Hand-over after the visit to the packaging-line integrator

The customer builds end-of-line systems for food and household goods and sells them as complete cells. They want a palletizing robot arm with four driven axes, delivered on its own stand with a simple vacuum gripper for single cartons. Their fitters will often swap the gripper for their own layer tools. We plan for 800 a year.

What it has to do:
- Carry 180 kg at the tool flange, tool included, at 3.15 m from the base axis. Design the flange for 4,320 N.
- Swing and move its arm at 130°/s and turn the tool at 300°/s. It must swing at least 160° each way and turn the tool at least 270° each way.
- Keep the load level without anyone programming it.
- Stack floor-standing pallets (deck at 145 mm) to 2 m overall, with carton centres 1.5 to 2.5 m from the base axis. The reference carton is 440 × 375 × 365 mm and 12 kg.
- Hold its load if power fails.

What it has to fit:
- Tools to ISO 9409-1, 160 mm bolt circle, M12.
- 400 V three-phase, about 3.1 kW at work, from a separate cabinet; 6 bar air.
- Floor space of 1.5 × 1.2 m for stand and base, floor cables apart.
- At most 2,400 kg with stand and gripper, because of their hall floors and trucks.

The halls are dusty and get hosed down: IP67 for drives, plugs and any electronics on the arm. It runs two shifts behind a fence. Air and signals must reach the tool without snagging.

It is a middle-priced product. Price counts, but a stopped line costs them more.

We have the usual means of a robot builder: machining, grinding, sheet metal, welding and assembly in house, and outside foundries, forges, moulders, platers, electronics assemblers and catalogue suppliers.

# The design

**What the pallet and the load ask**

1. *Load cases.* The flange sees 180 kg × 24 m/s² = 4,320 N. With some 75 kg of wrist, the arm's tip carries 255 × 24 = 6.1 kN.

2. *Heights.* Gripper and carton hang 302 + 365 = 667 mm below the flange. The flange must therefore work from 145 + 667 = 812 mm to 2,000 + 302 = 2,302 mm above the floor.

**Reaching 3.15 m from a small footprint**

3. *A jointed arm, not a gantry.* A gantry over two pallets needs columns far outside 1.5 × 1.2 m. The shoulder stands 300 mm out and 800 mm up. The lower arm is 1,280 long, the upper arm 1,350, and the flange stands 260 ahead of the wrist. Lower arm and crank may differ by 70° at most, so the best reach is 300 + 1,280 sin 79.7° + 1,350 cos 9.7° + 260 = 3,150 mm.

4. *A 900 mm stand.* At 2.5 m out, even with the upper arm raised by its full 20°, the flange is only about 2,100 mm above the robot's foot, which is too low for the top layer. On the stand it reaches about 3,000 mm. Its legs are 180 × 10 tube between a 35 mm top and 30 mm feet, with 20 mm gussets and fillets of 10 mm throat. With 140 × 8 legs, a 25 mm top, 20 mm feet and 10 mm gussets, the welds would last an estimated 1.8 million half turns with 180 kg at full reach, and a crack could topple the robot. The thicker top divides its bending stress by (35 / 25)² = 1.96, and legs, feet and gussets gain at least as much. A weld's life grows with the cube of that: 1.8 × 1.96³ = 13.6 million, past the 10 million at which the fatigue limit is taken. But the milled seats leave only 32 mm where the front legs' inner corners are welded. Against a full 25 mm that gives 1.8 × (32 / 25)⁶ = 7.9 million, which is too few: the top must be thicker there before release.

**Keeping weight off the elbow**

5. *Both arm drives sit at the shoulder.* The right one turns the lower arm. The left one turns a 500 mm crank, which moves the upper arm's tail through a parallel rod. A drive at the elbow would add about 87 kg there, or 87 × 9.81 × 1.28 = 1.1 kNm on axis 2, and would push it past its rating.

6. *The wrist is levelled by rods, not by a fifth motor.* Two rods and a link form parallelograms from frame to wrist. The tip load tilts the wrist with 6.1 kN × 0.26 m = 1.6 kNm. At the worst angle the upper rod's lever is 450 sin 20° = 154 mm, so it carries about 10 kN. A 36 × 6 tube of that length buckles at about 75 kN.

**Carrying the arm's own weight**

7. *A spring balancer.* Weight asks an estimated 8.2 kNm of axis 2, against 4.4 rated. A counterweight 0.5 m behind the shoulder would need about 850 kg and break the mass limit. Two nested springs give 8.8 kN upright and 14.6 kN leaning. With the arm leaning 85° their lever is 0.29 m: 14.6 × 0.29 = 4.2 kNm. At the worst angle about 4.1 kNm is left for the motor.

**Drives**

8. *Three main motors of one type (29 Nm rated, 72 Nm peak) and bought cycloidal reducers*, which carry their joints in their own bearings. With 20 % loss:

| Axis | Needed | Available | Motor speed |
|---|---|---|---|
| 1 | payload inertia 180 × 3.15² = 1,790 kg m², plus the arm | the reducer allows 3.9 kNm rated, 9.8 peak | 4,860 rpm |
| 2 | 4.1 kNm held (estimate) | 29 × 192.4 × 0.8 = 4.5 kNm; the reducer allows 4.4 rated, 11 peak | 4,170 rpm |
| 3 | 3.4 kNm held (estimate); 6.12 kN × 1.35 m = 8.3 kNm moving | 4.4 rated, 11 peak | 4,170 rpm |
| 4 | a 180 kg layer, 1.2 × 0.8 m: 31 kg m² | 1.0 kNm peak, 300°/s in 0.16 s | 4,050 rpm |

At top speed, 4.1 kNm takes 27 Nm of the 40 Nm that the motor gives there. The tilting moment on axis 1 is 180 × 9.81 × 3.15 = 5.6 kNm from the payload alone. The supplier must confirm the reducer for the whole arm.

**Stiff arms that still let cables through**

9. *Hollow ductile-iron castings.* Welded box arms would put seams at the fork roots, where load reverses every cycle. At 800 a year, patterns pay for themselves. Nominal walls are 16 mm in the frame, 14 in the lower arm, 13 in the crank and 11 in the upper arm. They grow at the fork, the hub and the wrist slot, where stress gathers.

10. *The elbow.* The lower arm forks round the upper arm. Two flanged shafts in 42CrMo4 carry taper roller bearings back to back, with pressure centres 180 mm apart. Spacers ground at assembly set 6 kN of preload. Axis 1 at peak puts an estimated 33 kN on each prong, still to be tested.

11. *The harness runs inside.* It rises through a 110 mm bore in axis 1 and passes through both arms. A separate 32 mm conduit loops over a mast to the gripper. Its 0.9 m bight covers ±300° of axis 4, which takes about 0.8 m.

**Holding a carton**

12. *Four bellows cups on aluminium plates.* At 0.6 bar below room pressure and 70 mm effective diameter they pull 4 × 3,850 mm² × 0.06 N/mm² = 920 N. The carton asks 12 × 24 = 288 N. Brakes don't hold the carton in a power cut, so the ejector's valve is open without current and the 920 N stay. If the air fails too, a check valve in the ejector traps the vacuum. At rest the carton asks 12 × 9.81 = 118 N, for which 0.08 bar is enough. A second valve, closed without current, lets air into the filter and the cups to put the carton down. How long the trapped vacuum lasts is to be tested.

**How the pieces are made**

- Base, frame, covers, arms, crank, parallel rod, link, wrist housing, and the balancer's head and lower eye: sand-cast in ductile iron, with 3 mm of stock on most machined faces. Opposed seats are reamed or ground in line, so that both sides share one axis.
- Levelling rods: sawn tube welded into cast steel eyes, then bored to length, so weld shrinkage doesn't alter the parallelogram.
- Shafts and joint pins: turned 42CrMo4 with ground seats. Spacers and support rings: turned C45. In the balancer, tube and rod are S355 and the guide ring is bronze.
- Stand: sawn square tube, laser-cut gussets and bolt pads, and a top and feet that the steel supplier flame-cuts. The four seats under the base are milled after welding.
- Gripper: laser-cut plate, a turned adapter, sawn bar and profile, all anodised.
- Brackets and flat covers: laser-cut, and folded where needed.
- Bought: motors with brakes, reducers, bearings, seals, dampers, valves and ejector. The two circuit boards are assembled from standard components.

**Assembly and service**

1. Weld and anchor the stand, then bolt on the base.
2. Join frame and axis 1 reducer, set them on the base, and fit the cable tube from below.
3. Put the crank into the lower arm and lower the pair between the cheeks. Fit reducers, covers and motors from outside.
4. Fit the upper arm, elbow shafts, parallel rod and wrist.
5. Fit the upper levelling rod, then the link, which covers it, then the lower rod and the balancer.
6. Thread the harness, close the boards' bay and fit the gripper.
7. Fill with oil and set zero with a 10 mm gauge pin on axes 1 to 3 and the mark on axis 4.

For service, an M12 screw in the balancer's head takes the spring load off both eyes. Pivot eyes have grease nipples, and the board cover comes off with four screws. To swap the gripper, undo six M12 screws at the flange and the distributor's two M6 screws, and unplug its hose and leads.

**Check against the brief**

| Target | Verdict |
|---|---|
| 3.15 m reach | met, 3,150 mm |
| 180 kg, 4,320 N | axis 3 holds it with room; axis 2 needs an estimated 4.1 of its 4.4 kNm, to be tested; axis 2 alone can't lift the leaning arm at 24 m/s² (8.2 × 24 / 9.81 − 4.1 = 16 kNm against 11), so the controller must limit it there; castings and axis 1 bearing to be tested |
| 130 and 300°/s | met by motor speed; axis 1 is closest, with 4,860 of 5,000 rpm, but from about 126° to 160° either way its speed limit allows less: missed there, and the buyer has still to say whether that will do |
| Swing 160°, tool 270° each way | met, 180° and 300° |
| Level load | met by the linkage, whose rods match their arms at 1,280 and 1,350 mm |
| 2 m stack, 1.5 to 2.5 m out | met: its corners need −16 to 68° of axis 2 (range −42 to 85°) and 12 to 96° of axis 3 (−20 to 120°) |
| Load held without power | spring-applied brake on every motor, and a vacuum that needs no current; both to be tested |
| ISO 9409-1 flange | met, M12 on 160 |
| 400 V, 3.1 kW | consumption to be tested |
| 6 bar air | met, a 6 bar ejector and a 16 bar inlet fitting |
| 1.5 × 1.2 m | met, about 1.32 × 1.13 m |
| 2,400 kg | not shown yet: an estimated 2,330 kg, of which the stand's stronger build takes 210, leaves only 3%; to be weighed, and castings lightened if it's over |
| IP67 | sealed drives, plugs and bay; to be tested. Motors, valve terminal, vacuum switch, distributor, junction box and the base's connectors have no rating named yet and must be ordered to IP67 |
| Two shifts | the stand's welds miss their fatigue limit at the milled seats by estimate, until the top is thicker there; they and the rest to be tested |
| Air and signals without snagging | conduit's lie at large turns to be tested |
| Middle price | not costed |

Trade-offs and open points, the first acceptable only with its speed limit:
- The stops don't survive a blow at full speed. On axis 1 the payload alone brings ½ × 1,790 × 2.27² = 4.6 kJ. The controller must brake first, and a spent pin or damper is renewed. Should it fail, the load could fly off: a separate safety-rated speed limit near the ends of travel must keep any blow within what the stops bear. I set it at 55°/s on axes 2 and 3, where the loaded arm brings the 0.4 kJ that a damper takes, and at 10°/s on axis 1. There the loaded arm, an estimated 3,700 kg m², brings ½ × 3,700 × 0.175² = 57 J. The 32 mm pin yields at 4.1 kNm, so this bends it by 57 / 4,100 = 0.014 rad, less than 1°. On axes 2 and 3 the motor's rotor, geared up 192.4 times, adds to the 0.4 kJ, so the 55°/s must come down by an amount not yet calculated. The rubber buffers that stop axes 2 and 3 just past 70° of difference have about a sixth of a damper's volume and bear less: the limit there must be lower, and is still to be worked out before release. Where each limit must begin depends on how soon the brakes stop the loaded arm. On axis 1 even the reducer's peak of 9.8 kNm needs ½ × 3,700 × 2.27² / 9,800 = 0.97 rad, or 56°, so the limit must begin by 182 − 56 = 126°, inside the 160° asked. It must fall along the braking path, not in one step, or the last 34° would take 3.4 s. That path has to be measured before release, and the limits cost cycle time. Running into the damper past 121° of axis 3 also bends the hose mast, whose boom must be lengthened.
- The springs work up to an estimated 753 and 804 MPa and depend on peening and presetting. Their fatigue life has to be calculated before release.
- The frame's skirt ribs are 36 mm thick on a wall of about 20 mm and may hide shrinkage. First castings are to be sectioned.
- Edges of large plates and machined castings need dressing by hand before coating.
- The balancer's end wall has a 1 mm neck under the collar that holds the spring guide. A shorter bore for the guide ring must thicken it.

design.py (build123d, millimetres) builds the pieces and their assembly, and ends with product, the parts list, where each made piece names the folder of its shop programs. Its other words: bodies: what moves as one, the first standing still; joins: how the copies of a body hold; joints: a tree, each at 0 in the pose drawn; stops: copies that meet at the end of a range; loops: pins that close a linkage; couples: gears, screws, belts and cables; followers: pushed along until they touch; springs: their two ends; cables: drawn only; order: each copy with the way it comes from, and how far; show: about six seconds of the product at work; stands: false if it is held, hung or bolted down; mounted: what a wall, door or bench holds; pushed: stays until it is moved on; yearly: how many are made in a year; spec: the ratings, loads, sizes and flows of such a product; drives: what moves each axis; tools: tool points with their payload; unit: two parts of one bought reducer or screw. Part 1 of 6:

FILE: design.py
"""Four-axis palletizing robot, 3.15 m reach and 180 kg payload, on its pedestal with a vacuum gripper.

Each link is drawn in its own frame: x forward, y to the robot's left, z up.
An outline is a list of corners (x, y, radius), anticlockwise: a line drawn taut round these circles; a negative radius is a hollow.
"""
from collections import namedtuple
from functools import cache
from math import acos, atan2, copysign, cos, degrees, hypot, pi, radians, sin, tan

from build123d import *


def polar(radius, angle):
    return radius * cos(radians(angle)), radius * sin(radians(angle))


def box(x0, x1, y0, y1, r=0):
    return [(x0 + r, y0 + r, r), (x1 - r, y0 + r, r), (x1 - r, y1 - r, r), (x0 + r, y1 - r, r)]


def centred(a, b, r=0):
    return box(-a / 2, a / 2, -b / 2, b / 2, r)


def grown(corners, by):
    return [(x, y, r + by) for x, y, r in corners]


# ---------------------------------------------------------------- axes and links
A1, A2, A3, A4 = -35, 17, 9, -145
RANGE_1, RANGE_2, RANGE_3, RANGE_4 = (-180, 180), (-42, 85), (-20, 120), (-300, 300)
RATIO_1, RATIO_SHOULDER, RATIO_4 = 224.26, 192.4, 81
SHOULDER_X, SHOULDER_Z = 300, 800
LOWER_ARM, UPPER_ARM, CRANK = 1280, 1350, 500
WRIST_OUT, WRIST_DOWN = 260, 247
REAR_X, REAR_Z = polar(450, 158)  # pivots of the lower levelling rod, from shoulder and elbow
FRONT_X, FRONT_Z = polar(450, 40)  # pivots of the upper levelling rod, from elbow and wrist
EYE_X, EYE_Z = 45, 287  # the balancer's lower eye, from the shoulder
LEFT, RIGHT = 1, -1
SIDES = (RIGHT, LEFT)

# ---------------------------------------------------------------- shop sizes
STOCK, DRAFT, LEAD_IN = 3, 1.5, 0.8  # machining stock on castings, their draft, the chamfer of every seat
PRESS, TIGHT = 0.06, 0.02  # on diameter: pins and heavy outer rings in a casting; shafts in a bearing, and thin or floating outer rings
SLIP, CLOSE = 0.06, 0.03  # on diameter: pilots, and those that centre a pinion in its reducer
CORD, GROOVE_W, GROOVE_DEEP = 3, 4.2, 2.3  # O-rings, squeezed 23 %
FOAM_T, FOAM_BED = 6, 4  # foam gaskets and the depth of their beds, squeezed 33 %
PIPE_D = 9.728  # ISO 7, R 1/8
PITCH = {3: 0.5, 4: 0.7, 5: 0.8, 6: 1, 8: 1.25, PIPE_D: 0.907, 10: 1.5, 12: 1.75, 14: 2, 16: 2, 20: 1.5, 24: 3}
SUNK_HEAD = {6: (13.44, 4), 8: (17.92, 5), 12: (26.88, 8)}  # ISO 10642: head, key
CAP_HEAD = {3: (5.5, 2.5), 4: (7, 3), 5: (8.5, 4), 6: (10, 5), 8: (13, 6), 10: (16, 8), 12: (18, 10), 14: (21, 12), 16: (24, 14)}  # ISO 4762: head, key

# ---------------------------------------------------------------- pedestal
PEDESTAL_H = 900
TOP_REAR, TOP_FRONT, TOP_HALF, TOP_T = -660, 515, 523, 35
TOP_LOW, FOOT_SEAT_D = STOCK - TOP_T, 176  # the base stands on four seats that are milled into the welded top
BOLT_PAD_R, BOLT_PAD_T = 36, 10  # under the top, for the rest of the base bolts' thread
LEG, LEG_WALL, LEG_R, LEG_INSET = 180, 10, 20, 110  # sized, like top, feet and gussets, for the fatigue limit of their welds
FOOT, FOOT_T, ANCHOR_PITCH = 300, 30, 230
GUSSET, GUSSET_T, GUSSET_OUT = 150, 20, 45

# ---------------------------------------------------------------- base
BASE_HALF, BASE_FRONT, PLINTH_H, RIM_Z = 388, 408, 98, 6
HOOD_TOP_X, HOOD_FOOT_X, HOOD_FRONT_X, HOOD_H, HOOD_WALL = -728, -652, -328, 220, 13
HOOD_LEAN = degrees(atan2(HOOD_FOOT_X - HOOD_TOP_X, HOOD_H))
PLINTH = [(-380, 20 - BASE_HALF, 20), (215, -215, 173), (BASE_FRONT - 900, 0, 900), (215, 215, 173), (-380, BASE_HALF - 20, 20)]
BOLT_R, BOLT_SPREAD, BOLT_SEAT_Z = 400, 7.5, 92
BOLT_PAIRS = [(corner - BOLT_SPREAD, corner + BOLT_SPREAD) for corner in (45, 135, 225, 315)]
BOLT_ANGLES = [a for pair in BOLT_PAIRS for a in pair]
SLEEVE_Y, SLEEVE_D = 355, 25
SEAT_1_Z, TUBE_SEAT_Z, BOTTOM_Z = 215, 110, 12  # faces for reducer, cable tube and bottom plate
BOTTOM_PLATE = [(-375, -125, 10), (-178, -155, -20), (0, 0, 205), (-178, 155, -20), (-375, 125, 10)]
BOTTOM_SCREWS = [(-350, -122), (-350, 122), *(polar(190, a) for a in (40, 115, 245, 320))]
STOP_R, STOP_ANGLE, STOP_Z, STOP_LUG = 280, 150, 247, (44, 40, 6)  # the lug that the frame's stop pin meets
STOP_X, STOP_Y = polar(STOP_R, STOP_ANGLE)
WELL_R, WELL_Z, EARTH_ANGLE = 100, 115, 235  # under the oil well: drain and earth screw
TUNNEL_Z, TUNNEL_CLAMP_X, TUNNEL_HOLES = 104, -325, [(0, -72), (0, 72)]
MARK_X, MARK_Y = -385, 232
PANEL_SET, PANEL_T, PANEL_HALF, PANEL_SEAM, PANEL_LOW, PANEL_HIGH = 12, 3, 364, 84, 8, 216
STRIP, STRIP_HOLE = (-PANEL_HALF, PANEL_HALF, PANEL_LOW, PANEL_HIGH, 22), 12
PANEL_OPENINGS = [(-350, -PANEL_SEAM - 15, 44, 188, 20), (15 - PANEL_SEAM, 350, 44, 188, 20)]
PANEL_SCREWS = [(u, v) for u in (-267, -93, -75, 93, 300) for v in (30, 203)]  # u runs to the robot's right
ROUND_SOCKETS = [(-42, 163), (7, 163), (55, 158), (208, 92)]  # user power, air, fieldbus, resolver signals
POWER_U, POWER_V, POWER_PITCH = 150, 156, 52

# ---------------------------------------------------------------- frame
SKIRT_Z, DECK_LOW, DECK_TOP, SKIRT_R, RIB_R, RIB_W, RIB_STEP = 285, 384, 450, 282, 298, 36, 15
PAD_Y, PAD_X, FORK_HOLE_X, FORK_HOLE_Z, FORK_BOSS = 360, 190, 94, 415, (34, 610)
DECK = [(15 - PAD_X, 15 - PAD_Y, 15), (PAD_X - 15, 15 - PAD_Y, 15), (PAD_X + 30, -280, -30), (430, -230, 20), (430, 230, 20),
        (PAD_X + 30, 280, -30), (PAD_X - 15, PAD_Y - 15, 15), (15 - PAD_X, PAD_Y - 15, 15), (88, 0, 400)]
CHEEK_IN, CHEEK_OUT, CHEEK_EDGE, FRAME_WALL = 195, 294, 30, 16
DECK_RIB_ANGLE, CHEEK_RIB_W = 40, 30  # the two ribs under the cheeks' feet carry them to the flange of axis 1
CHEEK_BLEND, CHEEK_BLEND_X = [(-2, -2, 0), (30, -2, 0), (19.5, 19.5, -20), (-2, 30, 0)], (20, 414)  # from the deck up into each cheek
EAR_X, EAR_Z = SHOULDER_X + REAR_X, SHOULDER_Z + REAR_Z
RIGHT_CHEEK = [(44, 422, 36), (415, 426, 40), (SHOULDER_X, SHOULDER_Z, 272), (EAR_X, EAR_Z, 72), (-112, 640, -120)]
LEFT_CHEEK = [(44, 422, 36), (415, 426, 40), (340, 790, 232), (SHOULDER_X, SHOULDER_Z, 240), (48, 640, 40)]
EAR_POCKET = [(52, 740, 14), (SHOULDER_X, SHOULDER_Z, -215), (160, 1015, 14), (-45, 1000, 14), (-75, 915, 14)]
CABLE_WINDOW = [(250, 520, 41), (298, 520, 41)]
BALANCER_LUG = [(250, 1005, 10), (440, 975, 10), (SHOULDER_X + EYE_X, SHOULDER_Z + EYE_Z, 43)]
LUG_PLATE_Y, STOP_EAR = 228, [(-34, -90, 10), (200, -40, 10), (216, 12, 10), (-24, 28, 10)]  # the ear ties the upper stop of axis 3 to that lug
BAY_X, BAY_Z, BAY_DEEP, BAY_COVER = 270, 510, 72, (290, 112, 10)  # room for the boards
BAY_OPENING, BAY_GASKET, BAY_CABLE_WAY = (-120, 120, -42, 42, 8), (-127, 127, -49, 49, 15), (-102, 60, -32, 32, 12)
STOP_PIVOT_Z, STOP_PIN_D, STOP_HEAD_D, STOP_SWING = 355, 32, 34, 24  # the stop pin swings, so that axis 1 is stopped 2 degrees past each half turn; it hangs right opposite the lug, where its tip shows beside the reducer
GEAR_ROOM_Z, MOTOR_1_Z = 402, 454
MODULE, PINION_TEETH, CENTRE_TEETH = 3.25, 17, 115
MOTOR_1_ANGLE = 124
MOTOR_1_X, MOTOR_1_Y = polar(MODULE * (PINION_TEETH + CENTRE_TEETH) / 2, MOTOR_1_ANGLE)
OUTPUT_Y, CASE_Y, COVER_Y, MOTOR_Y = 185, 240, 298, 338  # faces of a shoulder drive, from the middle plane
COVER_R, COVER_BOSS_R, COVER_SCREW_R, COVER_PILOT, COVER_RIM = 218, 226, 205, 372, 14
COVER_PLUGS = [polar(166, a) for a in (90, 152, 270)]
LOWER_ROD_Y, UPPER_ROD_Y, BALANCER_Y, EYE_MID = -368.5, -163.5, 272, 18.5  # middle planes; a pin's shoulder lies EYE_MID from them

# ---------------------------------------------------------------- lower arm and crank
# along, rear, front, right, left, corner radius
LOWER_ROWS = [(0, -45, 212, -155, 100, 46), (160, -45, 226, -155, 100, 46), (320, -43, 225, -155, 100, 46), (480, -41, 217, -154, 100, 46),
              (640, -41, 202, -153, 100, 46), (800, -44, 181, -151, 101, 44), (960, -52, 153, -149, 116, 40), (1120, -62, 118, -148, 143, 34),
              (LOWER_ARM, -66, 70, -147, 147, 28)]
LOWER_WALL, LOWER_CROWN = 14, 4
LOWER_FOOT_ROWS = [(0, -45, 196, -153, 100, 46), (160, -45, 218, -154, 100, 46)]  # the core draws back, so that the front wall thickens where it runs into the hub
# The core narrows to a throat for the harness, so that the walls grow into the two prongs. The peak torque of axis 1 puts 33 kN on each: 85 MPa, and 120 with thrust and weight
LOWER_CORE_ROWS = [*LOWER_FOOT_ROWS, *LOWER_ROWS[2:5], (800, -44, 180, -149, 100, 44), (960, -47, 128, -118, 88, 52), (1120, -42, 72, -66, 54, 34), (LOWER_ARM, -42, 60, -56, 46, 30)]
# A finger of the core runs on into each prong's root and makes a closed box of it: along, rear, front, right, left, corner radius
PRONG_CORES = [[(820, 0, 120, -124, -40, 13), (1010, -20, 112, -127, -40, 13), (1030, -18, 106, -126, -100, 12), (1090, -8, 72, -124, -92, 12), (1150, 0, 34, -121, -103, 8)],
               [(820, 0, 120, 20, 76, 13), (1010, -20, 112, 20, 101, 13), (1030, -18, 106, 79, 105, 12), (1090, -8, 72, 88, 115, 12), (1150, 0, 34, 102, 120, 8)]]
SEAM_ROWS = [(z, rear - 2.5, front + 2.5, -9, 9, 2) for z, rear, front, *_ in LOWER_ROWS]  # the raised band along the parting
HUB_R, HUB_IN, JOURNAL_Y, PILOT_DEEP = 195, 135, 110, 4
# The screws go from inside each hub into the reducer's tapped flange. Both patterns are turned so that each screw has the 270 between the hubs clear for a straight driver
HUB_GRIP, HUB_RECESS_D, HUB_CLOCK = 30, 124, {RIGHT: Rot(0, 0, -2), LEFT: Rot(0, 0, 10)}
DRIVER_WINDOW = [(*polar(88, 41), 12), *((*polar(114, a), 12) for a in range(34, 87, 13)), (*polar(88, 79), 12), (0, 0, -75)]
INNER_EAR, INNER_EAR_Y = [(0, 0, 75), (200, -5, -85), (160, 135, 36), (5, 170, 34)], (8, 104)
FORK_IN, FORK_OUT, FORK_ROOT, ELBOW_R = 104, 150, 1030, 68
HAUNCH = [(-38, 1000, 0), (162, 1000, 0), (14, 1158, 40), (-38, 1120, 0)]  # in this wedge, which the upper arm never sweeps, the prongs thicken toward their root
FORK_CROTCH = [(0, FORK_ROOT + 56, 56), (96, 1210, 0), (-96, 1210, 0)]
ARM_WINDOW = [(-8, 598, 48), (-8, 626, 48)]
CLAMP_PAD_Z, CLAMP_PAD_Y, CLAMP_PAD_OUT, CLAMP_PAD_IN = 923, -7, -60, -28
LUG_2, LUG_3, LUG_HALF, LUG_R, OVERRUN = 27, -8, 35, 236, 1  # stop lugs: angles from each link's z
DAMPER_L, DAMPER_W, DAMPER_T, DAMPER_SOLE, STOP_BLOCK = 64, 32, 42, 8, 55  # the drive's peak torque, 47 kN here, squeezes a damper by 22 of the 34 mm above its sole, in which the screws are sunk
GAUGE_D, GAUGE_R, GAUGE_1 = 10, 250, (267, 11)  # at zero a gauge pin passes from the frame into the stop lug of axis 1, 2 or 3
BUFFER_SPOTS, BUFFER_T = [(-38, -76, 1095, -1), (-38, 76, 1095, -1)], 18
FRONT_BUFFER_X, FRONT_BUFFER_Z, FRONT_BUFFER_LEAN = 123, 1063, 54  # its face meets the keel squarely, 1 degree past the elbow's range and before the crank reaches the arm
CRANK_ROWS = [(-470, -82, -4, -78, 75, 16), (-385, -134, -2, -78, 77, 18), (-300, -168, -2, -78, 92, 22), (-215, -187, -2, -78, 122, 24),
              (-130, -194, -2, -78, 154, 24), (-50, -186, -2, -78, 170, 24)]
CRANK_WALL, CRANK_ROOM = 13, [(-400, -75, 12), (-400, -220, 12), (-78, -220, 12), (-78, -125, 12), (-150, -55, 12), (-310, -32, 12)]
CLEVIS_IN, CLEVIS_PAD, CLEVIS_OUT, CLEVIS_R = 45, 42, 80, 54  # forks for the parallel rod
CLEVIS_HEAD_D, CLEVIS_TIP_D, LOCK_R, LOCK_DEEP = 56, 47, 38, 10  # their stepped shafts, each locked by a sunk screw and washer

# ---------------------------------------------------------------- upper arm, link, rods
# along, underside, top, right, left, corner radius
UPPER_ROWS = [(-335, 60, 168, -66, 66, 40), (-265, 60, 250, -78, 78, 52), (-190, 62, 311, -84, 84, 58), (-100, 70, 329, -88, 88, 60),
              (40, 84, 320, -88, 88, 60), (200, 90, 300, -88, 88, 58), (380, 81, 269, -86, 86, 56), (580, 52, 230, -82, 82, 52),
              (780, 22, 191, -77, 77, 47), (980, -8, 152, -72, 72, 41), (1170, -36, 113, -66, 66, 33), (UPPER_ARM, -53, 54, -60, 60, 22)]
UPPER_WALL, UPPER_CROWN = 11, 3
# The core, seen from the side. It narrows toward the tip, so that top and bottom wall thicken round the root of the slot between the ears
UPPER_CORE = [(-300, -100, 0), (1120, -24, 0), (1280, -27, 0), (1280, 56, 0), (1100, 124, 0), (-90, 400, 0), (-300, 185, 0)]
KEEL = [(-CRANK, 0, 62), (-392, -45, -45), (-125, -45, -45), (0, 0, ELBOW_R), (118, -22, -45), (270, 88, 16), (-335, 140, 26)]
KEEL_HALF, KEEL_IN = 99, 50
KEEL_PLAN = [(-600, -78, 0), (-430, -78, 0), (-110, -KEEL_HALF, 0), (320, -KEEL_HALF, 0), (320, KEEL_HALF, 0), (-110, KEEL_HALF, 0), (-430, 78, 0), (-600, 78, 0)]
KEEL_ROOM = [(-345, 36, 20), (-115, 36, 20), (-60, 125, 20), (-330, 125, 20), (-400, 88, 14)]
UPPER_WINDOWS = [[(0, 228, 32), (167, 208, 32)], [(442, 174, 32), (611, 146, 32)]]
WINDOW_RIM_W, WINDOW_RIM_Y = 13, (91, 88)  # the bead round each window
EQUIPMENT_PADS = [(352, 182, 88), (1130, 46, 70)]  # x, z, half width; one holds the harness clamp, three have a pair of M10
EQUIPMENT_HOLES = [(0, -18), (0, 18)]
ELBOW_FACE, TIP_IN, TIP_OUT, TIP_R = 100, 28, 62, 57
# The elbow's bearings stand back to back, their pressure centres 180 apart. Each cup bears on its support ring, and that on a shoulder of the arm
ELBOW_SEAT_Y, ELBOW_SUPPORT_L, ELBOW_SHIELD_T, ELBOW_WAY_D, ELBOW_SHAFT_D, ELBOW_SEAL = 68, 10, 8, 91, 76, (80, 100, 7)
ELBOW_FLANGE_D, ELBOW_FLANGE_T, ELBOW_SCREW_R = 126, 10, 52  # six M10 hold each shaft; the flange stays shut to 5 kNm, and bearing, balancer or link ask 2.5 at most
# The link's thick rear half lies toward the lower rod and its thin front wing toward the upper one; an upright wall joins them at the step.
LINK_REAR = [(REAR_X, REAR_Z + 3, 29), (-26, -2, 16), (-88, 236, 16)]
LINK_WING = [(0, 0, 46), (FRONT_X + 3, FRONT_Z - 8, 34), (-112, 236, 10)]
LINK_STEP = [(-54, 10, 8), (-26, 10, 8), (-85, 241, 8), (-113, 237, 8)]
LINK_RIB = [(*polar(60, 6), 10), (FRONT_X + 17, FRONT_Z - 25, 10)]  # along the wing's lower edge
LINK_POCKETS = [(-335, 171, 12), (-96, 62, 12), (-134, 206, 12)], [(-26, 96, 12), (86, 72, 12), (262, 250, 12), (-56, 210, 12)]  # in their inner faces
LINK_REAR_Y, LINK_WING_Y, LINK_WEB = (-264, -314), (-228, -198), 14
LINK_TAPER = [(-470, -293, 0), (-122, -263, 0), (-470, -263, 0)]  # seen from above, the rear half thins toward its boss
LINK_IN, LINK_MID, LINK_OUT, LINK_SEAT_Y = -172, -240, -330, 185
LINK_REAR_BOSS, LINK_FRONT_BOSS = 68, 62  # from each pin's shoulder to the back of its boss
ROD_D, ROD_WALL, ROD_END, EYE_R, EYE_W, NECK_D, NECK_L = 36, 6, 56, 50, 32.8, 46, 92
EYE_RIM_W, EYE_FACE_D, EYE_CAST_W = 31, 77, EYE_W + 4  # both faces of an eye are milled for the thrust washers
BAR_EYE_R, BAR_HALF_X, BAR_HALF_Y = 68, 40, 34  # parallel rod

# ---------------------------------------------------------------- wrist
WRIST_EAR_IN, WRIST_EAR_OUT, WRIST_EAR_R, PLATE_IN, PLATE_OUT = 65, 137, 52, 94, 128
WRIST_RIGHT = [(0, 0, 48), (160, -138, 18), (300, -138, 18), (FRONT_X, FRONT_Z, 44), (108, 22, -22)]
WRIST_LEFT = [(0, 0, 48), (160, -138, 18), (285, -138, 18), (285, -75, 18), (150, 30, -60)]
WRIST_POCKET = [(190, -105, 14), (275, -105, 14), (322, 185, 14), (308, 185, 14), (190, -10, 14)]
DRUM_R, DRUM_LOW, DRUM_TOP, OUTPUT_4_Z = 102, -160, -105, -216
FLANGE_R = 80  # ISO 9409-1-160-11-M12
DRAIN_ANGLE, DRAIN_Z, SUMP_D = 345, 16, 28  # the oil leaves by a sump in the disc and a plug in its rim, with the gripper on; the way lies between the screws
CARRIER_4_CLOCK = Rot(0, 0, DRAIN_ANGLE - 120)
ZERO_ANGLE = 45  # the zero mark lies under the conduit's clamp, on the one sector of the wrist that the conduit never touches

# ---------------------------------------------------------------- hose mast, junction box and conduit
# One corrugated conduit holds the gripper's air hose and signal cable. It rises from the junction box through the holder on the mast's shelf and loops down to a clamp.
# From there a bight of 0.9 m leads to a swivel elbow on the gripper; 300 degrees of axis 4 either way take 0.8 m and lay it in the waist between reducer and tool disc.
CONDUIT_D, LOOP_R, LOOP_ANGLE = 32, 105, 56
# Bent sheet: thickness, inner radius, the first panel, and the folds that follow it. A panel is an outline and its holes (x, y, diameter).
# A fold begins at (x, y, direction) on the panel before, is so wide, and turns by its angle toward that panel's z; x of its own panel runs on from the bend.
Bent, Fold = namedtuple("Bent", "thick radius corners holes folds"), namedtuple("Fold", "start wide angle corners holes", defaults=((),))
MAST_SCREWS, MAST_W, MAST_ROOT_W, MAST_CRANK = [(308, 135), (315, 195)], 56, 100, 26
BOOM_L, BOOM_RISE, UPRIGHT_H = 300, 245, 190  # the boom sets the mast so far ahead that the upper arm passes behind the shelf at 120 degrees
SHELF_L, SHELF_R, LIP_L, HOLDER_U, HOLDER_D, HOLDER_H, HOLDER_MOUTH = 192, 54, 52, 70, 60, 70, 48
HOLDER_SCREWS = [(0, s * 40) for s in SIDES]
MAST = Bent(8, 12, [(300, 127, 12), (372, 115, 0), (372, 215, 0), (300, 203, 12)], [(*at, 9) for at in MAST_SCREWS], [
    Fold((372, 165, 0), MAST_ROOT_W, -MAST_CRANK, [(0, -MAST_ROOT_W / 2, 0), (BOOM_L, BOOM_RISE - 35, 0), (BOOM_L, BOOM_RISE + 35, 0), (0, MAST_ROOT_W / 2, 0)]),
    Fold((BOOM_L, BOOM_RISE, 0), 70, MAST_CRANK, [(0, -35, 0), (MAST_W - 10, -25, 10), (MAST_W, UPRIGHT_H, 0), (0, UPRIGHT_H, 0)]),
    Fold((MAST_W / 2, UPRIGHT_H, 90), MAST_W, -90, [(0, -MAST_W / 2, 0), (HOLDER_U, 0, SHELF_R), (150, -MAST_W / 2 - 30, -30), (SHELF_L, -MAST_W / 2, 0),
                                                    (SHELF_L, MAST_W / 2, 0), (150, MAST_W / 2 + 30, -30), (HOLDER_U, 0, SHELF_R), (0, MAST_W / 2, 0)],
         [(HOLDER_U, 0, HOLDER_MOUTH + 6), *((HOLDER_U, v, 6.6) for _, v in HOLDER_SCREWS)]),
    Fold((SHELF_L, 0, 0), MAST_W, -90, [(0, -MAST_W / 2, 0), *box(0, LIP_L, -MAST_W / 2, MAST_W / 2, 8)[1:3], (0, MAST_W / 2, 0)])])
BOX_SCREWS, BOX_X, BOX_Z, JUNCTION_BOX = [(235, -82), (275, -82)], 428, 262, (52, 124, 42)
JUNCTION_HOLES, CLAMP_HOLES, CLAMP_X, CLAMP_Z, CLAMP_OUT = [(0, -40), (0, 40)], [(-16, 0), (16, 0)], 408, 10, 35
STRIP_X, STRIP_LOW, STRIP_TOP = 366, 60, 332  # the bracket's upright flange
BOX_BRACKET = Bent(5, 6, [(228, -90, 10), (370, -70, 30), (448, 0, 10), (450, STRIP_TOP - 8, 8), (STRIP_X, STRIP_TOP, 0), (STRIP_X, STRIP_LOW - 12, 0), (300, -34, -30), (228, -74, 10)],
                   [*((*at, 9) for at in BOX_SCREWS), *((BOX_X, BOX_Z + z, 6.6) for _, z in JUNCTION_HOLES), *((CLAMP_X + x, CLAMP_Z, 6.6) for x, _ in CLAMP_HOLES)],
                   [Fold((STRIP_X, (STRIP_LOW + STRIP_TOP) / 2, 180), STRIP_TOP - STRIP_LOW, 90, box(0, 22, (STRIP_LOW - STRIP_TOP) / 2, (STRIP_TOP - STRIP_LOW) / 2))])

# ---------------------------------------------------------------- balancer, down from its top eye
BALANCER_L = hypot(LOWER_ARM * sin(radians(A2)) - EYE_X, LOWER_ARM * cos(radians(A2)) - EYE_Z)
BALANCER_LEAN = degrees(atan2(LOWER_ARM * sin(radians(A2)) - EYE_X, LOWER_ARM * cos(radians(A2)) - EYE_Z))
TUBE_D, TUBE_BORE, TUBE_THREAD, TUBE_TOP, TUBE_L, END_PLUG = 208, 194, 198, 76, 663, 16
PISTON_ROD_D, PISTON_ROD_L, PISTON_THREAD, EYE_SHOULDER = 80, 801, 68, 58
SEAT_STEP, BAND_W, BAND_T, WIPER_W = 6, 9.7, 1.5, 7  # steps that centre the springs, the piston's guide band, the rod's wiper
GUIDE_D, GUIDE_Z, GUIDE_L, WIPER_D = 100, -5, 36, 90  # the rod's guide ring holds the wiper; its circlip's lugs stay 2.5 off the rod
MANDREL_D, MANDREL_BORE, MANDREL_L, MANDREL_THREAD = 116, 100, 290, 105  # the tube that guides the inner spring is screwed onto the end wall
AIR_WAYS, AIR_WAY_D, AIR_WAY_R = 8, 10, 47  # through the piston: under 50 N of air drag at full speed
SPRING_L = TUBE_TOP + TUBE_L - END_PLUG - (BALANCER_L - EYE_SHOULDER - PISTON_ROD_L) + 2 * SEAT_STEP
Spring = namedtuple("Spring", "outer wire coils free fitted")
# Hot-coiled 51CrV4, tempered, peened and preset; the inner one is left-handed. Together 8.8 kN with the arm upright and 14.6 kN at full reach.
# Over the whole 253 mm stroke the outer one works from 443 to 753 MPa and the inner one from 503 to 804; to 70 degrees their ranges are 218 and 211 MPa.
# At full reach they stay 54 and 45 clear of solid. The outer one stands by itself to 60 degrees, and beyond leans on the greased tube; the inner one runs on its guide.
OUTER_SPRING, INNER_SPRING = Spring(188, 18, 14.5, 965, SPRING_L), Spring(147, 14, 19, 1015, SPRING_L - 2 * SEAT_STEP)
OUTER_SEAT_D, INNER_SEAT_D = (spring.outer - 2 * spring.wire - 1 for spring in (OUTER_SPRING, INNER_SPRING))

# ---------------------------------------------------------------- gripper, down from the tool flange
ADAPTER_T, POST_L, POST_PITCH, POST_CORE = 15, 200, 36, 12
GRIPPER_CLOCK = 180  # on the flange, so that the conduit's elbow stands under its clamp at axis 4's zero
DECK_PLATE = [(-100, -58, 10), (-57, -80, -12), (-37, -197, 8), (17, -197, 8), (37, -80, -12), (120, -58, 10), (120, 130, 10), (-100, 130, 10)]
DECK_PLATE_T, RAIL, RAIL_L, RAIL_Y = 12, 30, 220, 45
SUCTION_PLATE, SUCTION_T, CUP_H = centred(400, 260, 12), 20, 25
CUPS, FITTING_H, FITTING_L = [(x, y) for x in (-100, 100) for y in (-88, 88)], 14, 18
MANIFOLD, MANIFOLD_H, VALVE_BANK, VALVE_H, VALVE_SLICES = (-100, 100, 66, 102), 166, (-104, 124, 102, 136), 172, 8
MANIFOLD_HOLES = [(-70, 84), (70, 84)]
SWITCH_BODY, SWITCH_H, SWITCH_HEAD_L, SWITCH_HOLES = (-40, 20, -206, -156), 66, 24, [(-28, -182), (8, -182)]
EJECTOR_X, EJECTOR_Y, EJECTOR_D, SILENCER_L = -181, (-54, 48), 26, 42
EJECTOR_HOLES = [(EJECTOR_X, y) for y in (-22, 16)]
FILTER_Y, FILTER_W, FILTER_H, FILTER_OUTLETS = (-105, -61), 30, 32, [(-88, 14), (-77, 14), (-99, 14), (-68, 24)]  # one outlet for each cup
DISTRIBUTOR_ANGLE, DISTRIBUTOR_BODY, DISTRIBUTOR_Z, DISTRIBUTOR_FOOT, DISTRIBUTOR_HOLES = -120, (106, 168, -24, 24), (-56, 6), 8, [(87, -12), (87, 12)]
SWIVEL_X, SWIVEL_H, SWIVEL_L, SWIVEL_D = 142, 54, 34, 40
CARTON = (440, 375, 365)

# ---------------------------------------------------------------- bought drives
# Cycloidal reducers, z from the output face: radii of output flange, main bearing bore and outside, and through bore;
# z of flange, first bearing's end, second bearing's start and end; cranks' circle, planets' radius and width; the case's outside; its bolts; the O-ring in the output face.
# Those of axes 1 and 4 come with their output seal, which is not drawn
Reducer = namedtuple("Reducer", "hub seat race bore z crank planet face case bolt_r bolts bolt_d bolt_z seal")
REDUCER_1 = Reducer(170, 160, 182, 80, (12, 36, 78, 102), 122, 43.5, 16, ((216, 7), (226, 70), (192 - SLIP / 2, 70), (192 - SLIP / 2, 80), (192 - GROOVE_DEEP, 80),
                    (192 - GROOVE_DEEP, 80 + GROOVE_W), (192 - SLIP / 2, 80 + GROOVE_W), (192 - SLIP / 2, 103), (191, 104)), 204, 24, 12, 22, 236)
REDUCER_2 = Reducer(140, 130, 150, 24, (30, 48, 82, 100), 64, 43.5, 12, ((160, 28), (161 - CLOSE / 2, 29), (161 - CLOSE / 2, 55), (185, 55), (185, 95), (161, 95), (161, 102)), 174, 24, 12, 95, 136)
REDUCER_4 = Reducer(66, 56, 68, 14, (7, 20, 40, 53), 36, 23.5, 8, ((80, 4), (80, 32), (96, 32), (96, 56), (67 - SLIP / 2, 56), (67 - SLIP / 2, 59.6), (65.5, 59.6), (65.5, 62.4), (67 - SLIP / 2, 62.4), (67 - SLIP / 2, 65), (66, 66)), 87.5, 8, 8, 32, 104)
# Servo motors, z from the mounting face: square, housing and whole length, flange, bolt radius and size, pilot, stator and rotor radius,
# bearing (bore, outside, width), shaft end (diameter, length, centre thread), z of the two bearings, the O-ring in the flange, the DIN 6885 key (width, height over the shaft), the shaft end's oversize.
Motor = namedtuple("Motor", "side housing length flange bolt_r bolt_d pilot stator rotor bearing shaft front rear seal key fit")
MAIN_MOTOR = Motor(180, 205, 252, 25, 100, 10, 114.3, 76, 45, (35, 72, 17), (28, 34, 8), 13, 145, 124, (8, 3), TIGHT)  # 72 Nm press 54 MPa on the 8 x 7 x 32 key
AXIS_1_MOTOR = MAIN_MOTOR._replace(shaft=(28, 76, 8))  # its long shaft end reaches under the pinion's teeth
WRIST_MOTOR = Motor(116, 155, 190, 11, 66, 8, 80, 48, 28, (20, 47, 14), (16, 26, 5), 10, 108, 88, (5, 2), -TIGHT)  # its small pinion slides onto the key, and its screw clamps it on the shaft's end
MAIN_MOTOR_SEAL, WRIST_MOTOR_SEAL = (35, 51, 8), (20, 36, 7)  # shaft seals: bore, outside, width; their lips face the reducer's oil
PINION_WEB, PINION_HUB_D, SHAFT_SHOULDER = 8, 46, -1  # a large pinion goes on warmed to 120 C, so that no force passes the motor's bearings; its screw bears on the web
SOCKET_THREAD, SOCKET_BORE, SOCKET_Z, SOCKET_L, MOTOR_PLUG_L = 27, 22, 4, 14, 32  # the keyed socket on each motor's lid, and its plug
POWER_LEAD_X, RESOLVER_LEAD_X = -4, 7.5

# ---------------------------------------------------------------- bearings
Bearing = namedtuple("Bearing", "name bore outside wide cup", defaults=(0,))  # cup: the width of a taper bearing's outer ring
CENTRE_BEARING = Bearing("deep-groove ball bearing 61828 C3", 140, 175, 18)
CRANK_BEARING = Bearing("shielded spherical roller bearing 22213 C3", 65, 120, 31)
BAR_BEARING = Bearing("sealed spherical roller bearing BS2-2210 C3", 50, 90, 28)
ELBOW_BEARING = Bearing("taper roller bearing 32013 X", 65, 100, 23, 17.5)
LINK_BEARING = Bearing("taper roller bearing 32011 X", 55, 90, 23, 17.5)
WRIST_BEARING = Bearing("taper roller bearing 32008 X", 40, 68, 19, 14.5)
EYE_BEARING = Bearing("aligning needle bearing PNA 40/62 C3 with a grease hole in the inner ring", 40, 62, 20)
Circlip = namedtuple("Circlip", "thick groove slot back lug eye")  # DIN 472: thickness, the groove's diameter and width, radial width at the back and at the lugs, pliers' holes
CIRCLIP_T = 3
CIRCLIPS = {68: Circlip(2.5, 71, 2.65, 6.1, 7.8, 3), 90: Circlip(CIRCLIP_T, 93.5, 3.15, 7.6, 8.6, 3.5), 100: Circlip(CIRCLIP_T, 103.5, 3.15, 8.4, 9.2, 3.5)}
CUP_RING_T, LINK_SUPPORT_L = 4, 24  # on both sides of the wrist's and the link's circlips: they keep the lugs out of the cages
WRIST_SEAT_Y = 75
WRIST_CLIP_Y, LINK_CLIP_Y = WRIST_SEAT_Y + WRIST_BEARING.wide + CUP_RING_T, LINK_SEAT_Y + LINK_BEARING.wide + LINK_SUPPORT_L
WRIST_NUT_Y = WRIST_CLIP_Y + CIRCLIPS[WRIST_BEARING.outside].thick + CUP_RING_T + WRIST_BEARING.wide
WRIST_END_Y = WRIST_NUT_Y + 10
EYE_SLEEVE_D, EYE_SHOULDER_D, EYE_WASHER_D, EYE_WASHER_T = 45, 55, 74, 11.5  # the sleeves touch the inner ring only
EYE_THRUST = (48, EYE_WASHER_D, 2)  # ISO 6525: a thrust washer on each face of an eye, with 0.1 of play each
# A screw from behind draws each pin's collar onto its boss with 45 kN, which stays shut to 0.5 kNm; the balancer asks 0.36. The nut clamps against that collar.
PIN_COLLAR_T, PIN_SHANK_D, PIN_SHANK_L = 6, 36, 30
CHEEK_BACK, LINK_REAR_BACK, LINK_FRONT_BACK, WRIST_BACK, LUG_BACK = PIN_BACKS = 56, 56, 53, 51, 57.5  # from each pin's shoulder to the head of its screw
PIN_RING_T = EYE_MID - EYE_BEARING.wide / 2
PIN_NUT_Z = PIN_RING_T + EYE_BEARING.wide + EYE_WASHER_T
PIN_L = PIN_NUT_Z + 11

# ---------------------------------------------------------------- boards, on the inside of the bay's cover
MEASURING_BOARD, BRAKE_BOARD, BOARD_T, BOARD_INSET, STANDOFF_L, BAY_COVER_T = (100, 70), (76, 70), 1.6, 5, 18, 4
MEASURING_U, BRAKE_U, BATTERY_U = -62, 34, 96
BATTERY, BATTERY_HOLES = (30, 52, 15), [(0, -33), (0, 33)]
BUTTONS = [(u, 0) for u in (-24, -8, 8, 24)]
GUARD, GUARD_SLOT, GUARD_T = (88, 40, 10), (68, 20, 8), 10  # the buttons lie 7 below its rim
BRAKE_SOCKET, SIGNAL_SOCKET, BATTERY_SOCKET = (0, 18), (-2, 20), (-2, -20)
RESOLVER_SOCKETS = [(-26, 20), (24, -20), (-26, -20), (24, 20)]

# ---------------------------------------------------------------- harness: each cable's diameter and its place in the tube of axis 1
Lane = namedtuple("Lane", "d x y")
MOTOR_LANES = [Lane(14, -22, 22), Lane(14, 22, -22), Lane(14, 0, 22), Lane(10, 22, 0)]
BRAKE_LANE, SIGNAL_LANE, USER_LANE, BUS_LANE, AIR_LANE = Lane(8, 22, 22), Lane(8, -22, 0), Lane(12, 0, 0), Lane(8, -22, -22), Lane(14, 0, -22)
EARTH_LANE, RESOLVER_D = Lane(5, -33, -11), 6
LOW_EXIT, MID_EXIT, TOP_EXIT = 474, 489, 501  # heights at which they leave the tube, under the crank at its stop

# ---------------------------------------------------------------- turned pieces
# From z = start: steps (diameter, up to z) outside and inside; threads (diameter, pitch, from, to, male); grooves (diameter, from, to, outside).
Turned = namedtuple("Turned", "start outside inside threads grooves edge", defaults=((), (), (), LEAD_IN))
LEFT_SEAT, ELBOW_NUT_Y, ELBOW_CONE_Y = BALANCER_Y - EYE_MID, ELBOW_SEAT_Y - ELBOW_SHIELD_T, ELBOW_SEAT_Y + ELBOW_BEARING.wide
ELBOW_STEP, ELBOW_START = ELBOW_NUT_Y + 3, ELBOW_NUT_Y - 13
ELBOW_THREAD, ELBOW_RELIEF, SPACER_END = (60, 2, ELBOW_START, ELBOW_STEP - 4, True), (57, ELBOW_STEP - 4, ELBOW_STEP, True), FORK_IN - 2
# Each nut clamps shield, cone and spacer on its shaft's shoulder. The spacers are ground to measure at assembly: drawing the flanges home spreads the fork by 0.15, which preloads the bearings with 6 kN.
ELBOW_STUB = [(60, ELBOW_STEP), (65 + TIGHT, SPACER_END), (ELBOW_SHAFT_D + PRESS, FORK_OUT), (ELBOW_FLANGE_D, FORK_OUT + ELBOW_FLANGE_T)]
RIGHT_ELBOW_SHAFT = Turned(ELBOW_START, [*ELBOW_STUB, (85, LINK_SEAT_Y), (55 + TIGHT, 279), (50, 297)], (),
                           [ELBOW_THREAD, (50, 1.5, 297, 282, True)], [ELBOW_RELIEF, (47.6, 279, 282, True)])
LEFT_NUT, LEFT_END = LEFT_SEAT + PIN_NUT_Z, LEFT_SEAT + PIN_L
LEFT_ELBOW_SHAFT = Turned(ELBOW_START, [*ELBOW_STUB, (EYE_WASHER_D, LEFT_SEAT), (40 + TIGHT, LEFT_NUT - 2), (40, LEFT_END)], (),
                          [ELBOW_THREAD, (40, 1.5, LEFT_END, LEFT_NUT, True)], [ELBOW_RELIEF, (37.6, LEFT_NUT - 3, LEFT_NUT, True)])
ROD_PIN = Turned(-PIN_COLLAR_T - PIN_SHANK_L, [(PIN_SHANK_D + PRESS, -PIN_COLLAR_T), (EYE_WASHER_D, 0), (40 + TIGHT, PIN_NUT_Z - 2), (40, PIN_L)], (),
                 [(40, 1.5, PIN_L, PIN_NUT_Z, True)], [(37.6, PIN_NUT_Z - 3, PIN_NUT_Z, True)])
WRIST_SHAFT = Turned(30, [(42 + PRESS, TIP_OUT), (50, WRIST_SEAT_Y), (40 + TIGHT, WRIST_NUT_Y - 2.5), (40, WRIST_END_Y)], [(19, WRIST_END_Y)],
                     [(40, 1.5, WRIST_END_Y, WRIST_NUT_Y - 0.5, True)], [(37.6, WRIST_NUT_Y - 3.5, WRIST_NUT_Y - 0.5, True)])
CLEVIS_SHAFT = Turned(-CLEVIS_OUT, [(CLEVIS_TIP_D + PRESS, -CLEVIS_PAD), (BAR_BEARING.bore + TIGHT, CLEVIS_PAD), (CLEVIS_HEAD_D + PRESS, CLEVIS_OUT - LOCK_DEEP)], [(14, CLEVIS_OUT - LOCK_DEEP)])
CRANK_JOURNAL = Turned(24, [(65 + TIGHT, JOURNAL_Y), (60 + PRESS, 165)], [(35, 165)])
CRANK_SPACER = Turned(0, [(78, 11)], [(65.2, 11)])
ELBOW_SPACER_L = SPACER_END - ELBOW_CONE_Y
ELBOW_SPACER = Turned(0, [(ELBOW_SEAL[0], ELBOW_SPACER_L)], [(65.2, ELBOW_SPACER_L)], grooves=[(65 + 2 * GROOVE_DEEP, 3, 3 + GROOVE_W, False)], edge=0.5)
ELBOW_SHIELD = Turned(0, [(89.4, 3), (73, ELBOW_SHIELD_T)], [(65.2, ELBOW_SHIELD_T)], edge=0.3)  # its hub bears on the cone, 5 clear of the cage; its rim runs in the support ring
ELBOW_SUPPORT = Turned(0, [(ELBOW_BEARING.outside + TIGHT, ELBOW_SUPPORT_L)], [(90, ELBOW_SUPPORT_L)], edge=0.3)
LINK_SUPPORT = Turned(0, [(LINK_BEARING.outside + TIGHT, LINK_SUPPORT_L)], [(82, LINK_SUPPORT_L)], edge=0.3)
CUP_RING = Turned(0, [(WRIST_BEARING.outside - 0.15, CUP_RING_T)], [(61, CUP_RING_T)], edge=0.3)
THRUST_PILOT_D = EYE_THRUST[0] - 0.1  # centres a thrust washer
PIN_RING = Turned(0, [(THRUST_PILOT_D, EYE_THRUST[2]), (EYE_SLEEVE_D, PIN_RING_T)], [(40.1, PIN_RING_T)], edge=0.4)
SUPPORT_WASHER = Turned(0, [(EYE_WASHER_D, 3), (THRUST_PILOT_D, 3 + EYE_THRUST[2]), (EYE_SLEEVE_D, EYE_WASHER_T)], [(40.1, EYE_WASHER_T)], edge=0.4)
THRUST_WASHER = Turned(14, [(62, 30), (88, CLEVIS_PAD - 0.05)], [(50.2, CLEVIS_PAD - 0.05)])
COVER_WASHER = Turned(14, [(62, 35), (89, CLEVIS_PAD - 0.05)], [(50.2, CLEVIS_PAD - 0.05)])
GUIDE_SLEEVE = Turned(TOP_LOW, [(SLEEVE_D + PRESS, STOCK), (SLEEVE_D - 0.25, 20)], [(14, 20)])  # both enter round holes, not one a slot
STOP_PIN = Turned(-135, [(STOP_PIN_D, -50), (STOP_HEAD_D, 20)], edge=2)
MARK_PIN = Turned(-14, [(12 + PRESS / 2, 0), (30, 16), (16, 36)])
CABLE_TUBE = Turned(-8, [(158, 0), (120 - SLIP, 352)], [(110, 352)], grooves=[(120 - 2 * GROOVE_DEEP, 14, 14 + GROOVE_W, True)], edge=1.5)
TOOL_DISC = Turned(0, [(200, 25), (144, 34)], [(100, 8), (0, 31), (132, 34)])  # ISO 9409-1 recess 100 H8
ADAPTER = Turned(-ADAPTER_T, [(196, 0), (100 - SLIP, 6)])
TUBE_TAPPED, TUBE_RELIEF = END_PLUG + 4, END_PLUG + 8
BALANCER_TUBE = Turned(0, [(TUBE_D, TUBE_L)], [(TUBE_THREAD, TUBE_RELIEF), (TUBE_BORE, TUBE_L - TUBE_RELIEF), (TUBE_THREAD, TUBE_L)],
                       [(TUBE_THREAD, 2, 0, TUBE_TAPPED, False), (TUBE_THREAD, 2, TUBE_L, TUBE_L - TUBE_TAPPED, False)],
                       [(TUBE_THREAD + 0.6, TUBE_TAPPED, TUBE_RELIEF, False), (TUBE_THREAD + 0.6, TUBE_L - TUBE_RELIEF, TUBE_L - TUBE_TAPPED, False)])
SPRING_GUIDE = Turned(0, [(MANDREL_D, MANDREL_L)], [(MANDREL_THREAD, TUBE_RELIEF), (MANDREL_BORE, MANDREL_L)], [(MANDREL_THREAD, 2, 0, TUBE_TAPPED, False)], [(MANDREL_THREAD + 0.6, TUBE_TAPPED, TUBE_RELIEF, False)], edge=0)
WALL_TOP, PISTON_FACE = END_PLUG + 2 * SEAT_STEP, 2 * SEAT_STEP
END_WALL = Turned(-14, [(TUBE_D, 0), (TUBE_THREAD, END_PLUG), (OUTER_SEAT_D, END_PLUG + SEAT_STEP), (INNER_SEAT_D, WALL_TOP), (MANDREL_THREAD, WALL_TOP + END_PLUG)],
                  [(GUIDE_D, GUIDE_Z + GUIDE_L), (83, WALL_TOP + END_PLUG)],
                  [(TUBE_THREAD, 2, END_PLUG, 4, True), (MANDREL_THREAD, 2, WALL_TOP + END_PLUG, WALL_TOP + 4, True)],
                  [(TUBE_THREAD - 3, 0, 4, True), (MANDREL_THREAD - 3, WALL_TOP, WALL_TOP + 4, True), (CIRCLIPS[GUIDE_D].groove, GUIDE_Z - CIRCLIP_T, GUIDE_Z - CIRCLIP_T + CIRCLIPS[GUIDE_D].slot, False)])
GUIDE_RING = Turned(0, [(GUIDE_D + PRESS, GUIDE_L)], [(WIPER_D, WIPER_W), (PISTON_ROD_D + 0.2, GUIDE_L)])
PISTON_ROD = Turned(0, [(PISTON_ROD_D, PISTON_ROD_L)], [(PISTON_THREAD, 36), (64, PISTON_ROD_L - 36), (PISTON_THREAD, PISTON_ROD_L)],
                    [(PISTON_THREAD, 2, 0, 36, False), (PISTON_THREAD, 2, PISTON_ROD_L, PISTON_ROD_L - 36, False)], edge=0)
BAND_Z = PISTON_FACE + 5

PISTON = Turned(-28, [(PISTON_THREAD, 0), (INNER_SEAT_D, SEAT_STEP), (OUTER_SEAT_D, PISTON_FACE), (TUBE_BORE - 1.2, PISTON_FACE + 20), (154, PISTON_FACE + 33)], (), [(PISTON_THREAD, 2, -28, -4, True)],
                [(PISTON_THREAD - 3, -4, 0, True), (TUBE_BORE - 2 * BAND_T - 0.1, BAND_Z, BAND_Z + BAND_W + 0.2, True)])


# ================================================================ places
def facing(x, y, z, side):
    """A place whose z points to the robot's left or right."""
    return Pos(x, y, z) * Rot(-90 * side, 0, 0)


def ahead(x, y, z, way):
    """A place whose z points forward (1) or back (-1)."""
    return Pos(x, y, z) * Rot(0, 90 * way, 0)


def under(x, y, z):
    return Pos(x, y, z) * FLIP


def circle_of(at, radius, angles):
    """Places on a bolt circle: at these angles, or so many, evenly, half a step off x."""
    if isinstance(angles, int):
        angles = [(k + 0.5) * 360 / angles for k in range(angles)]
    return [at * Pos(*polar(radius, a)) for a in angles]


def spots(at, points):
    return [at * Pos(*p) for p in points]


def each(places, piece):
    return [p * piece for p in places]


def grid(a, b):
    return [(i * a / 2, j * b / 2) for i in (-1, 1) for j in (-1, 1)]


def raised(places, height):
    return [p * Pos(0, 0, height) for p in places]


HERE, FLIP = Location(), Rot(180, 0, 0)
CRANK_ANGLES, POST_ANGLES = (0, 120, 240), (60, 180, 300)


def output_m12(at):
    return circle_of(at, 114, [p + 13 * k for p in POST_ANGLES for k in range(-2, 3)]) + circle_of(at, 88, [p + a for p in POST_ANGLES for a in (-19, 19)])


def output_m16(at):
    return circle_of(at, 88, POST_ANGLES)


def output_m14(at):
    return circle_of(at, 37, [p + a for p in POST_ANGLES for a in (-22, 22)])


def lug_face(angle, side, way):
    """Where a damper sits on the stop lug of the lower arm or the crank."""
    return Rot(0, angle, 0) * ahead(way * LUG_HALF, side * 174, LUG_R, way)


def clevis_lock(side, angle):
    """Where the lock washer of a clevis shaft lies, on the side that the shaft comes from."""
    x, z = polar(LOCK_R, angle)
    return facing(x - CRANK, side * (CLEVIS_OUT - LOCK_DEEP), z, side)


def gauge_hole(angle, side, y):
    return Rot(0, angle, 0) * facing(0, side * y, GAUGE_R, side)


def board_holes(size):
    return grid(size[0] - 2 * BOARD_INSET, size[1] - 2 * BOARD_INSET)


# on the base
PANEL = Pos(HOOD_FOOT_X, 0, 0) * Rot(0, -HOOD_LEAN, 0) * Plane((PANEL_SET, 0, 0), (0, -1, 0), (-1, 0, 0)).location
BASE_BOLTS = circle_of(Pos(0, 0, BOLT_SEAT_Z), BOLT_R, BOLT_ANGLES)
SLEEVES = [(0, s * SLEEVE_Y) for s in SIDES]
CARRIER_1_R = 140
CARRIER_1_SCREWS = circle_of(under(0, 0, SEAT_1_Z - 46), CARRIER_1_R, 18)
TUBE_SCREW_R = 72
TUBE_SCREWS = circle_of(under(0, 0, TUBE_SEAT_Z), TUBE_SCREW_R, 4)
DRAIN, EARTH = under(WELL_R, 0, WELL_Z), under(*polar(WELL_R, EARTH_ANGLE), WELL_Z)
TUNNEL_CLAMP = under(TUNNEL_CLAMP_X, 0, TUNNEL_Z)
GAUGE_AXIS_1 = Rot(0, 0, STOP_ANGLE) * Pos(*GAUGE_1)
# on the frame
STOP_PIVOT = Rot(0, 0, STOP_ANGLE + 90) * Pos(0, STOP_R, STOP_PIVOT_Z)  # its y points outward
STOP_DOWEL = STOP_PIVOT * facing(0, STOP_PIN_D, 0, LEFT)
MOTOR_1 = Pos(MOTOR_1_X, MOTOR_1_Y, MOTOR_1_Z)
BAY = facing(BAY_X, CHEEK_OUT + 2, BAY_Z, LEFT)
BAY_SCREWS = grid(BAY_COVER[0] - 18, BAY_COVER[1] - 38)
FRAME_ROD_PIN = facing(EAR_X, LOWER_ROD_Y + EYE_MID, EAR_Z, RIGHT)
FRAME_EYE_PIN = facing(SHOULDER_X + EYE_X, LEFT_SEAT, SHOULDER_Z + EYE_Z, LEFT)
FRAME_PLUGS = spots(Pos(0, 0, DECK_TOP - STOCK), [(-120, -110), (150, 70)])
HUB_CENTRE = Pos(SHOULDER_X, 0, SHOULDER_Z)
CHEEK_GAUGES = [HUB_CENTRE * gauge_hole(LUG_2, RIGHT, CHEEK_OUT - 8), HUB_CENTRE * gauge_hole(LUG_3, LEFT, LUG_PLATE_Y)]
# the blocks that the dampers meet, at both ends of axes 2 and 3: the side, and the middle of each
STOP_BLOCKS = [(s, HUB_CENTRE * Rot(0, lug + limit + way * OVERRUN, 0) * Pos(way * (LUG_HALF + DAMPER_T + STOP_BLOCK / 2), 0, LUG_R))
               for s, lug, limits in ((RIGHT, LUG_2, RANGE_2), (LEFT, LUG_3, RANGE_3)) for way, limit in zip((-1, 1), limits)]
HARNESS_Y, HARNESS_Z = -85, 505  # where the harness crosses the deck
HARNESS_CLAMP, HARNESS_HOLES = Pos(325, HARNESS_Y, DECK_TOP), [(0, -50), (0, 50)]
RIB_ANGLES = [a for a in range(0, 360, RIB_STEP) if abs(a - 270) > RIB_STEP and a != STOP_ANGLE + 180]
# on the arms, link and wrist
DAMPER_HOLES = [(-16, 0), (16, 0)]
ARM_DAMPERS, CRANK_DAMPERS = ([lug_face(lug, s, way) for way in (1, -1)] for lug, s in ((LUG_2, RIGHT), (LUG_3, LEFT)))
CRANK_LOCK, TAIL_LOCK = clevis_lock(LEFT, -40), clevis_lock(RIGHT, 40)
ELBOW_SCREWS = circle_of(Pos(0, 0, FORK_OUT), ELBOW_SCREW_R, 6)
FRONT_BUFFER = Pos(FRONT_BUFFER_X, 0, FRONT_BUFFER_Z) * Rot(0, FRONT_BUFFER_LEAN, 0)
BUFFERS = [*(ahead(*spot) for spot in BUFFER_SPOTS), FRONT_BUFFER]
LOWER_CLAMP, LOWER_CLAMP_HOLES = ahead(CLAMP_PAD_IN, CLAMP_PAD_Y, CLAMP_PAD_Z - 14, 1), [(0, -22), (0, 22)]
LOWER_CLAMP_SCREWS = spots(LOWER_CLAMP * under(0, 0, CLAMP_PAD_OUT - CLAMP_PAD_IN), LOWER_CLAMP_HOLES)
UPPER_CLAMP_PAD, *EQUIPMENT_FACES = [facing(x, s * y, z, s) for x, z, y in EQUIPMENT_PADS for s in (LEFT, RIGHT)]
UPPER_CLAMP = UPPER_CLAMP_PAD * under(0, 0, -18)
SHAFT_LOCKS = [ahead(-ELBOW_R, s * 127, LOWER_ARM, -1) for s in SIDES]
LINK_REAR_PIN, LINK_FRONT_PIN = facing(REAR_X, LOWER_ROD_Y + EYE_MID, REAR_Z, RIGHT), facing(FRONT_X, UPPER_ROD_Y - EYE_MID, FRONT_Z, LEFT)
WRIST_PIN = facing(FRONT_X, UPPER_ROD_Y + EYE_MID, FRONT_Z, RIGHT)
MAST_HOLES = [facing(x, -PLATE_IN, z, LEFT) for x, z in MAST_SCREWS]
BOX_HOLES = [facing(x, PLATE_OUT, z, LEFT) for x, z in BOX_SCREWS]
WRIST_FILLER = Pos(WRIST_OUT, 0, -132) * Rot(0, 0, -40) * ahead(DRUM_R + 4, 0, 0, 1)
WRIST_NIPPLES = [Rot(0, -20, 0) * Pos(0, s * 124, WRIST_EAR_R - 0.4) for s in SIDES]
ZERO_MARK, ZERO_HOLES = Pos(WRIST_OUT, 0, -144) * Rot(0, 0, ZERO_ANGLE) * ahead(DRUM_R + 4, 0, 0, 1), [(0, -10), (0, 10)]


def shoulder(side, y):
    return facing(SHOULDER_X, side * y, SHOULDER_Z, side)


# ================================================================ features
# What is machined, along -z of each place. face: a round face of diameter d, cleared from depth above it; seat: a fitting bore with a lead-in;
# spigot: a pilot and the face round it; groove: an undercut from depth "rough" to depth; track: a ring groove in a face; drill, sink, tap, ream: holes.
# bore: a seat that is reamed in line with others; pilot: one that is ground in line with others; cone: a lead-in of 30 degrees for an O-ring; pad: an oblong face, d = (length, width, corner radius).
# rough: the diameter or width that is open before the cut; on a countersunk hole, its mouth.
Cut = namedtuple("Cut", "kind name places d depth rough", defaults=(0,))
SEATS = ("seat", "bore", "pilot")


def tap_drill(d):
    return round(d - PITCH[d] + 0.001, 1)


def drilled_depth(cut):
    return cut.depth + (3 * PITCH[cut.d] if cut.kind == "tap" else 2 if cut.kind == "ream" else 0)


def outline(corners):
    """The face inside a line drawn taut round the corners."""
    pairs = list(zip(corners, corners[1:] + corners[:1]))
    normals = [atan2(b[1] - a[1], b[0] - a[0]) - acos((a[2] - b[2]) / hypot(b[0] - a[0], b[1] - a[1])) for a, b in pairs]
    rim = lambda c, n: (c[0] + c[2] * cos(n), c[1] + c[2] * sin(n))
    with BuildSketch() as sketch:
        with BuildLine():
            for (a, b), n, following in zip(pairs, normals, normals[1:] + normals[:1]):
                Line(rim(a, n), rim(b, n))
                if b[2]:
                    sweep_angle = (following - n) % (2 * pi) - (2 * pi if b[2] < 0 else 0)
                    ThreePointArc(rim(b, n), rim(b, n + sweep_angle / 2), rim(b, following))
        make_face()
    return sketch.face()


def prism(corners, plane, start, end, draft=0, edge=0):
    """An outline extruded along the plane's normal, narrowing by draft toward its end, where its edge is rounded."""
    way = plane.z_dir * (1 if end > start else -1)
    face = plane.offset(start) * outline(corners)
    with BuildPart() as part:
        extrude(face if face.normal_at().dot(way) > 0 else -face, abs(end - start), taper=draft)
        if edge:
            fillet(part.faces().sort_by(Axis((0, 0, 0), way))[-1].edges(), edge)
    return part.part


def plan(corners, z0, z1, draft=0, edge=0, mode=Mode.ADD, at=HERE):
    """Extrudes an outline in x, y."""
    add(at * prism(corners, Plane.XY, z0, z1, draft, edge), mode=mode)


def web(corners, y0, y1, draft=0, edge=0, mode=Mode.ADD, at=HERE):
    """Extrudes an outline in x, z."""
    add(at * prism(corners, Plane.XZ, -y0, -y1, draft, edge), mode=mode)


def across(corners, x0, x1, draft=0, edge=0, mode=Mode.ADD):
    """Extrudes an outline in y, z."""
    add(prism(corners, Plane.YZ, x0, x1, draft, edge), mode=mode)


def revolved(profile):
    """The solid that a profile of (radius, z) sweeps about z."""
    with BuildPart() as part:
        with BuildSketch(Plane.XZ):
            Polygon(*[p for p, before in zip(profile, profile[-1:] + profile) if p != before], align=None)
        revolve(axis=Axis.Z)
    return part.part
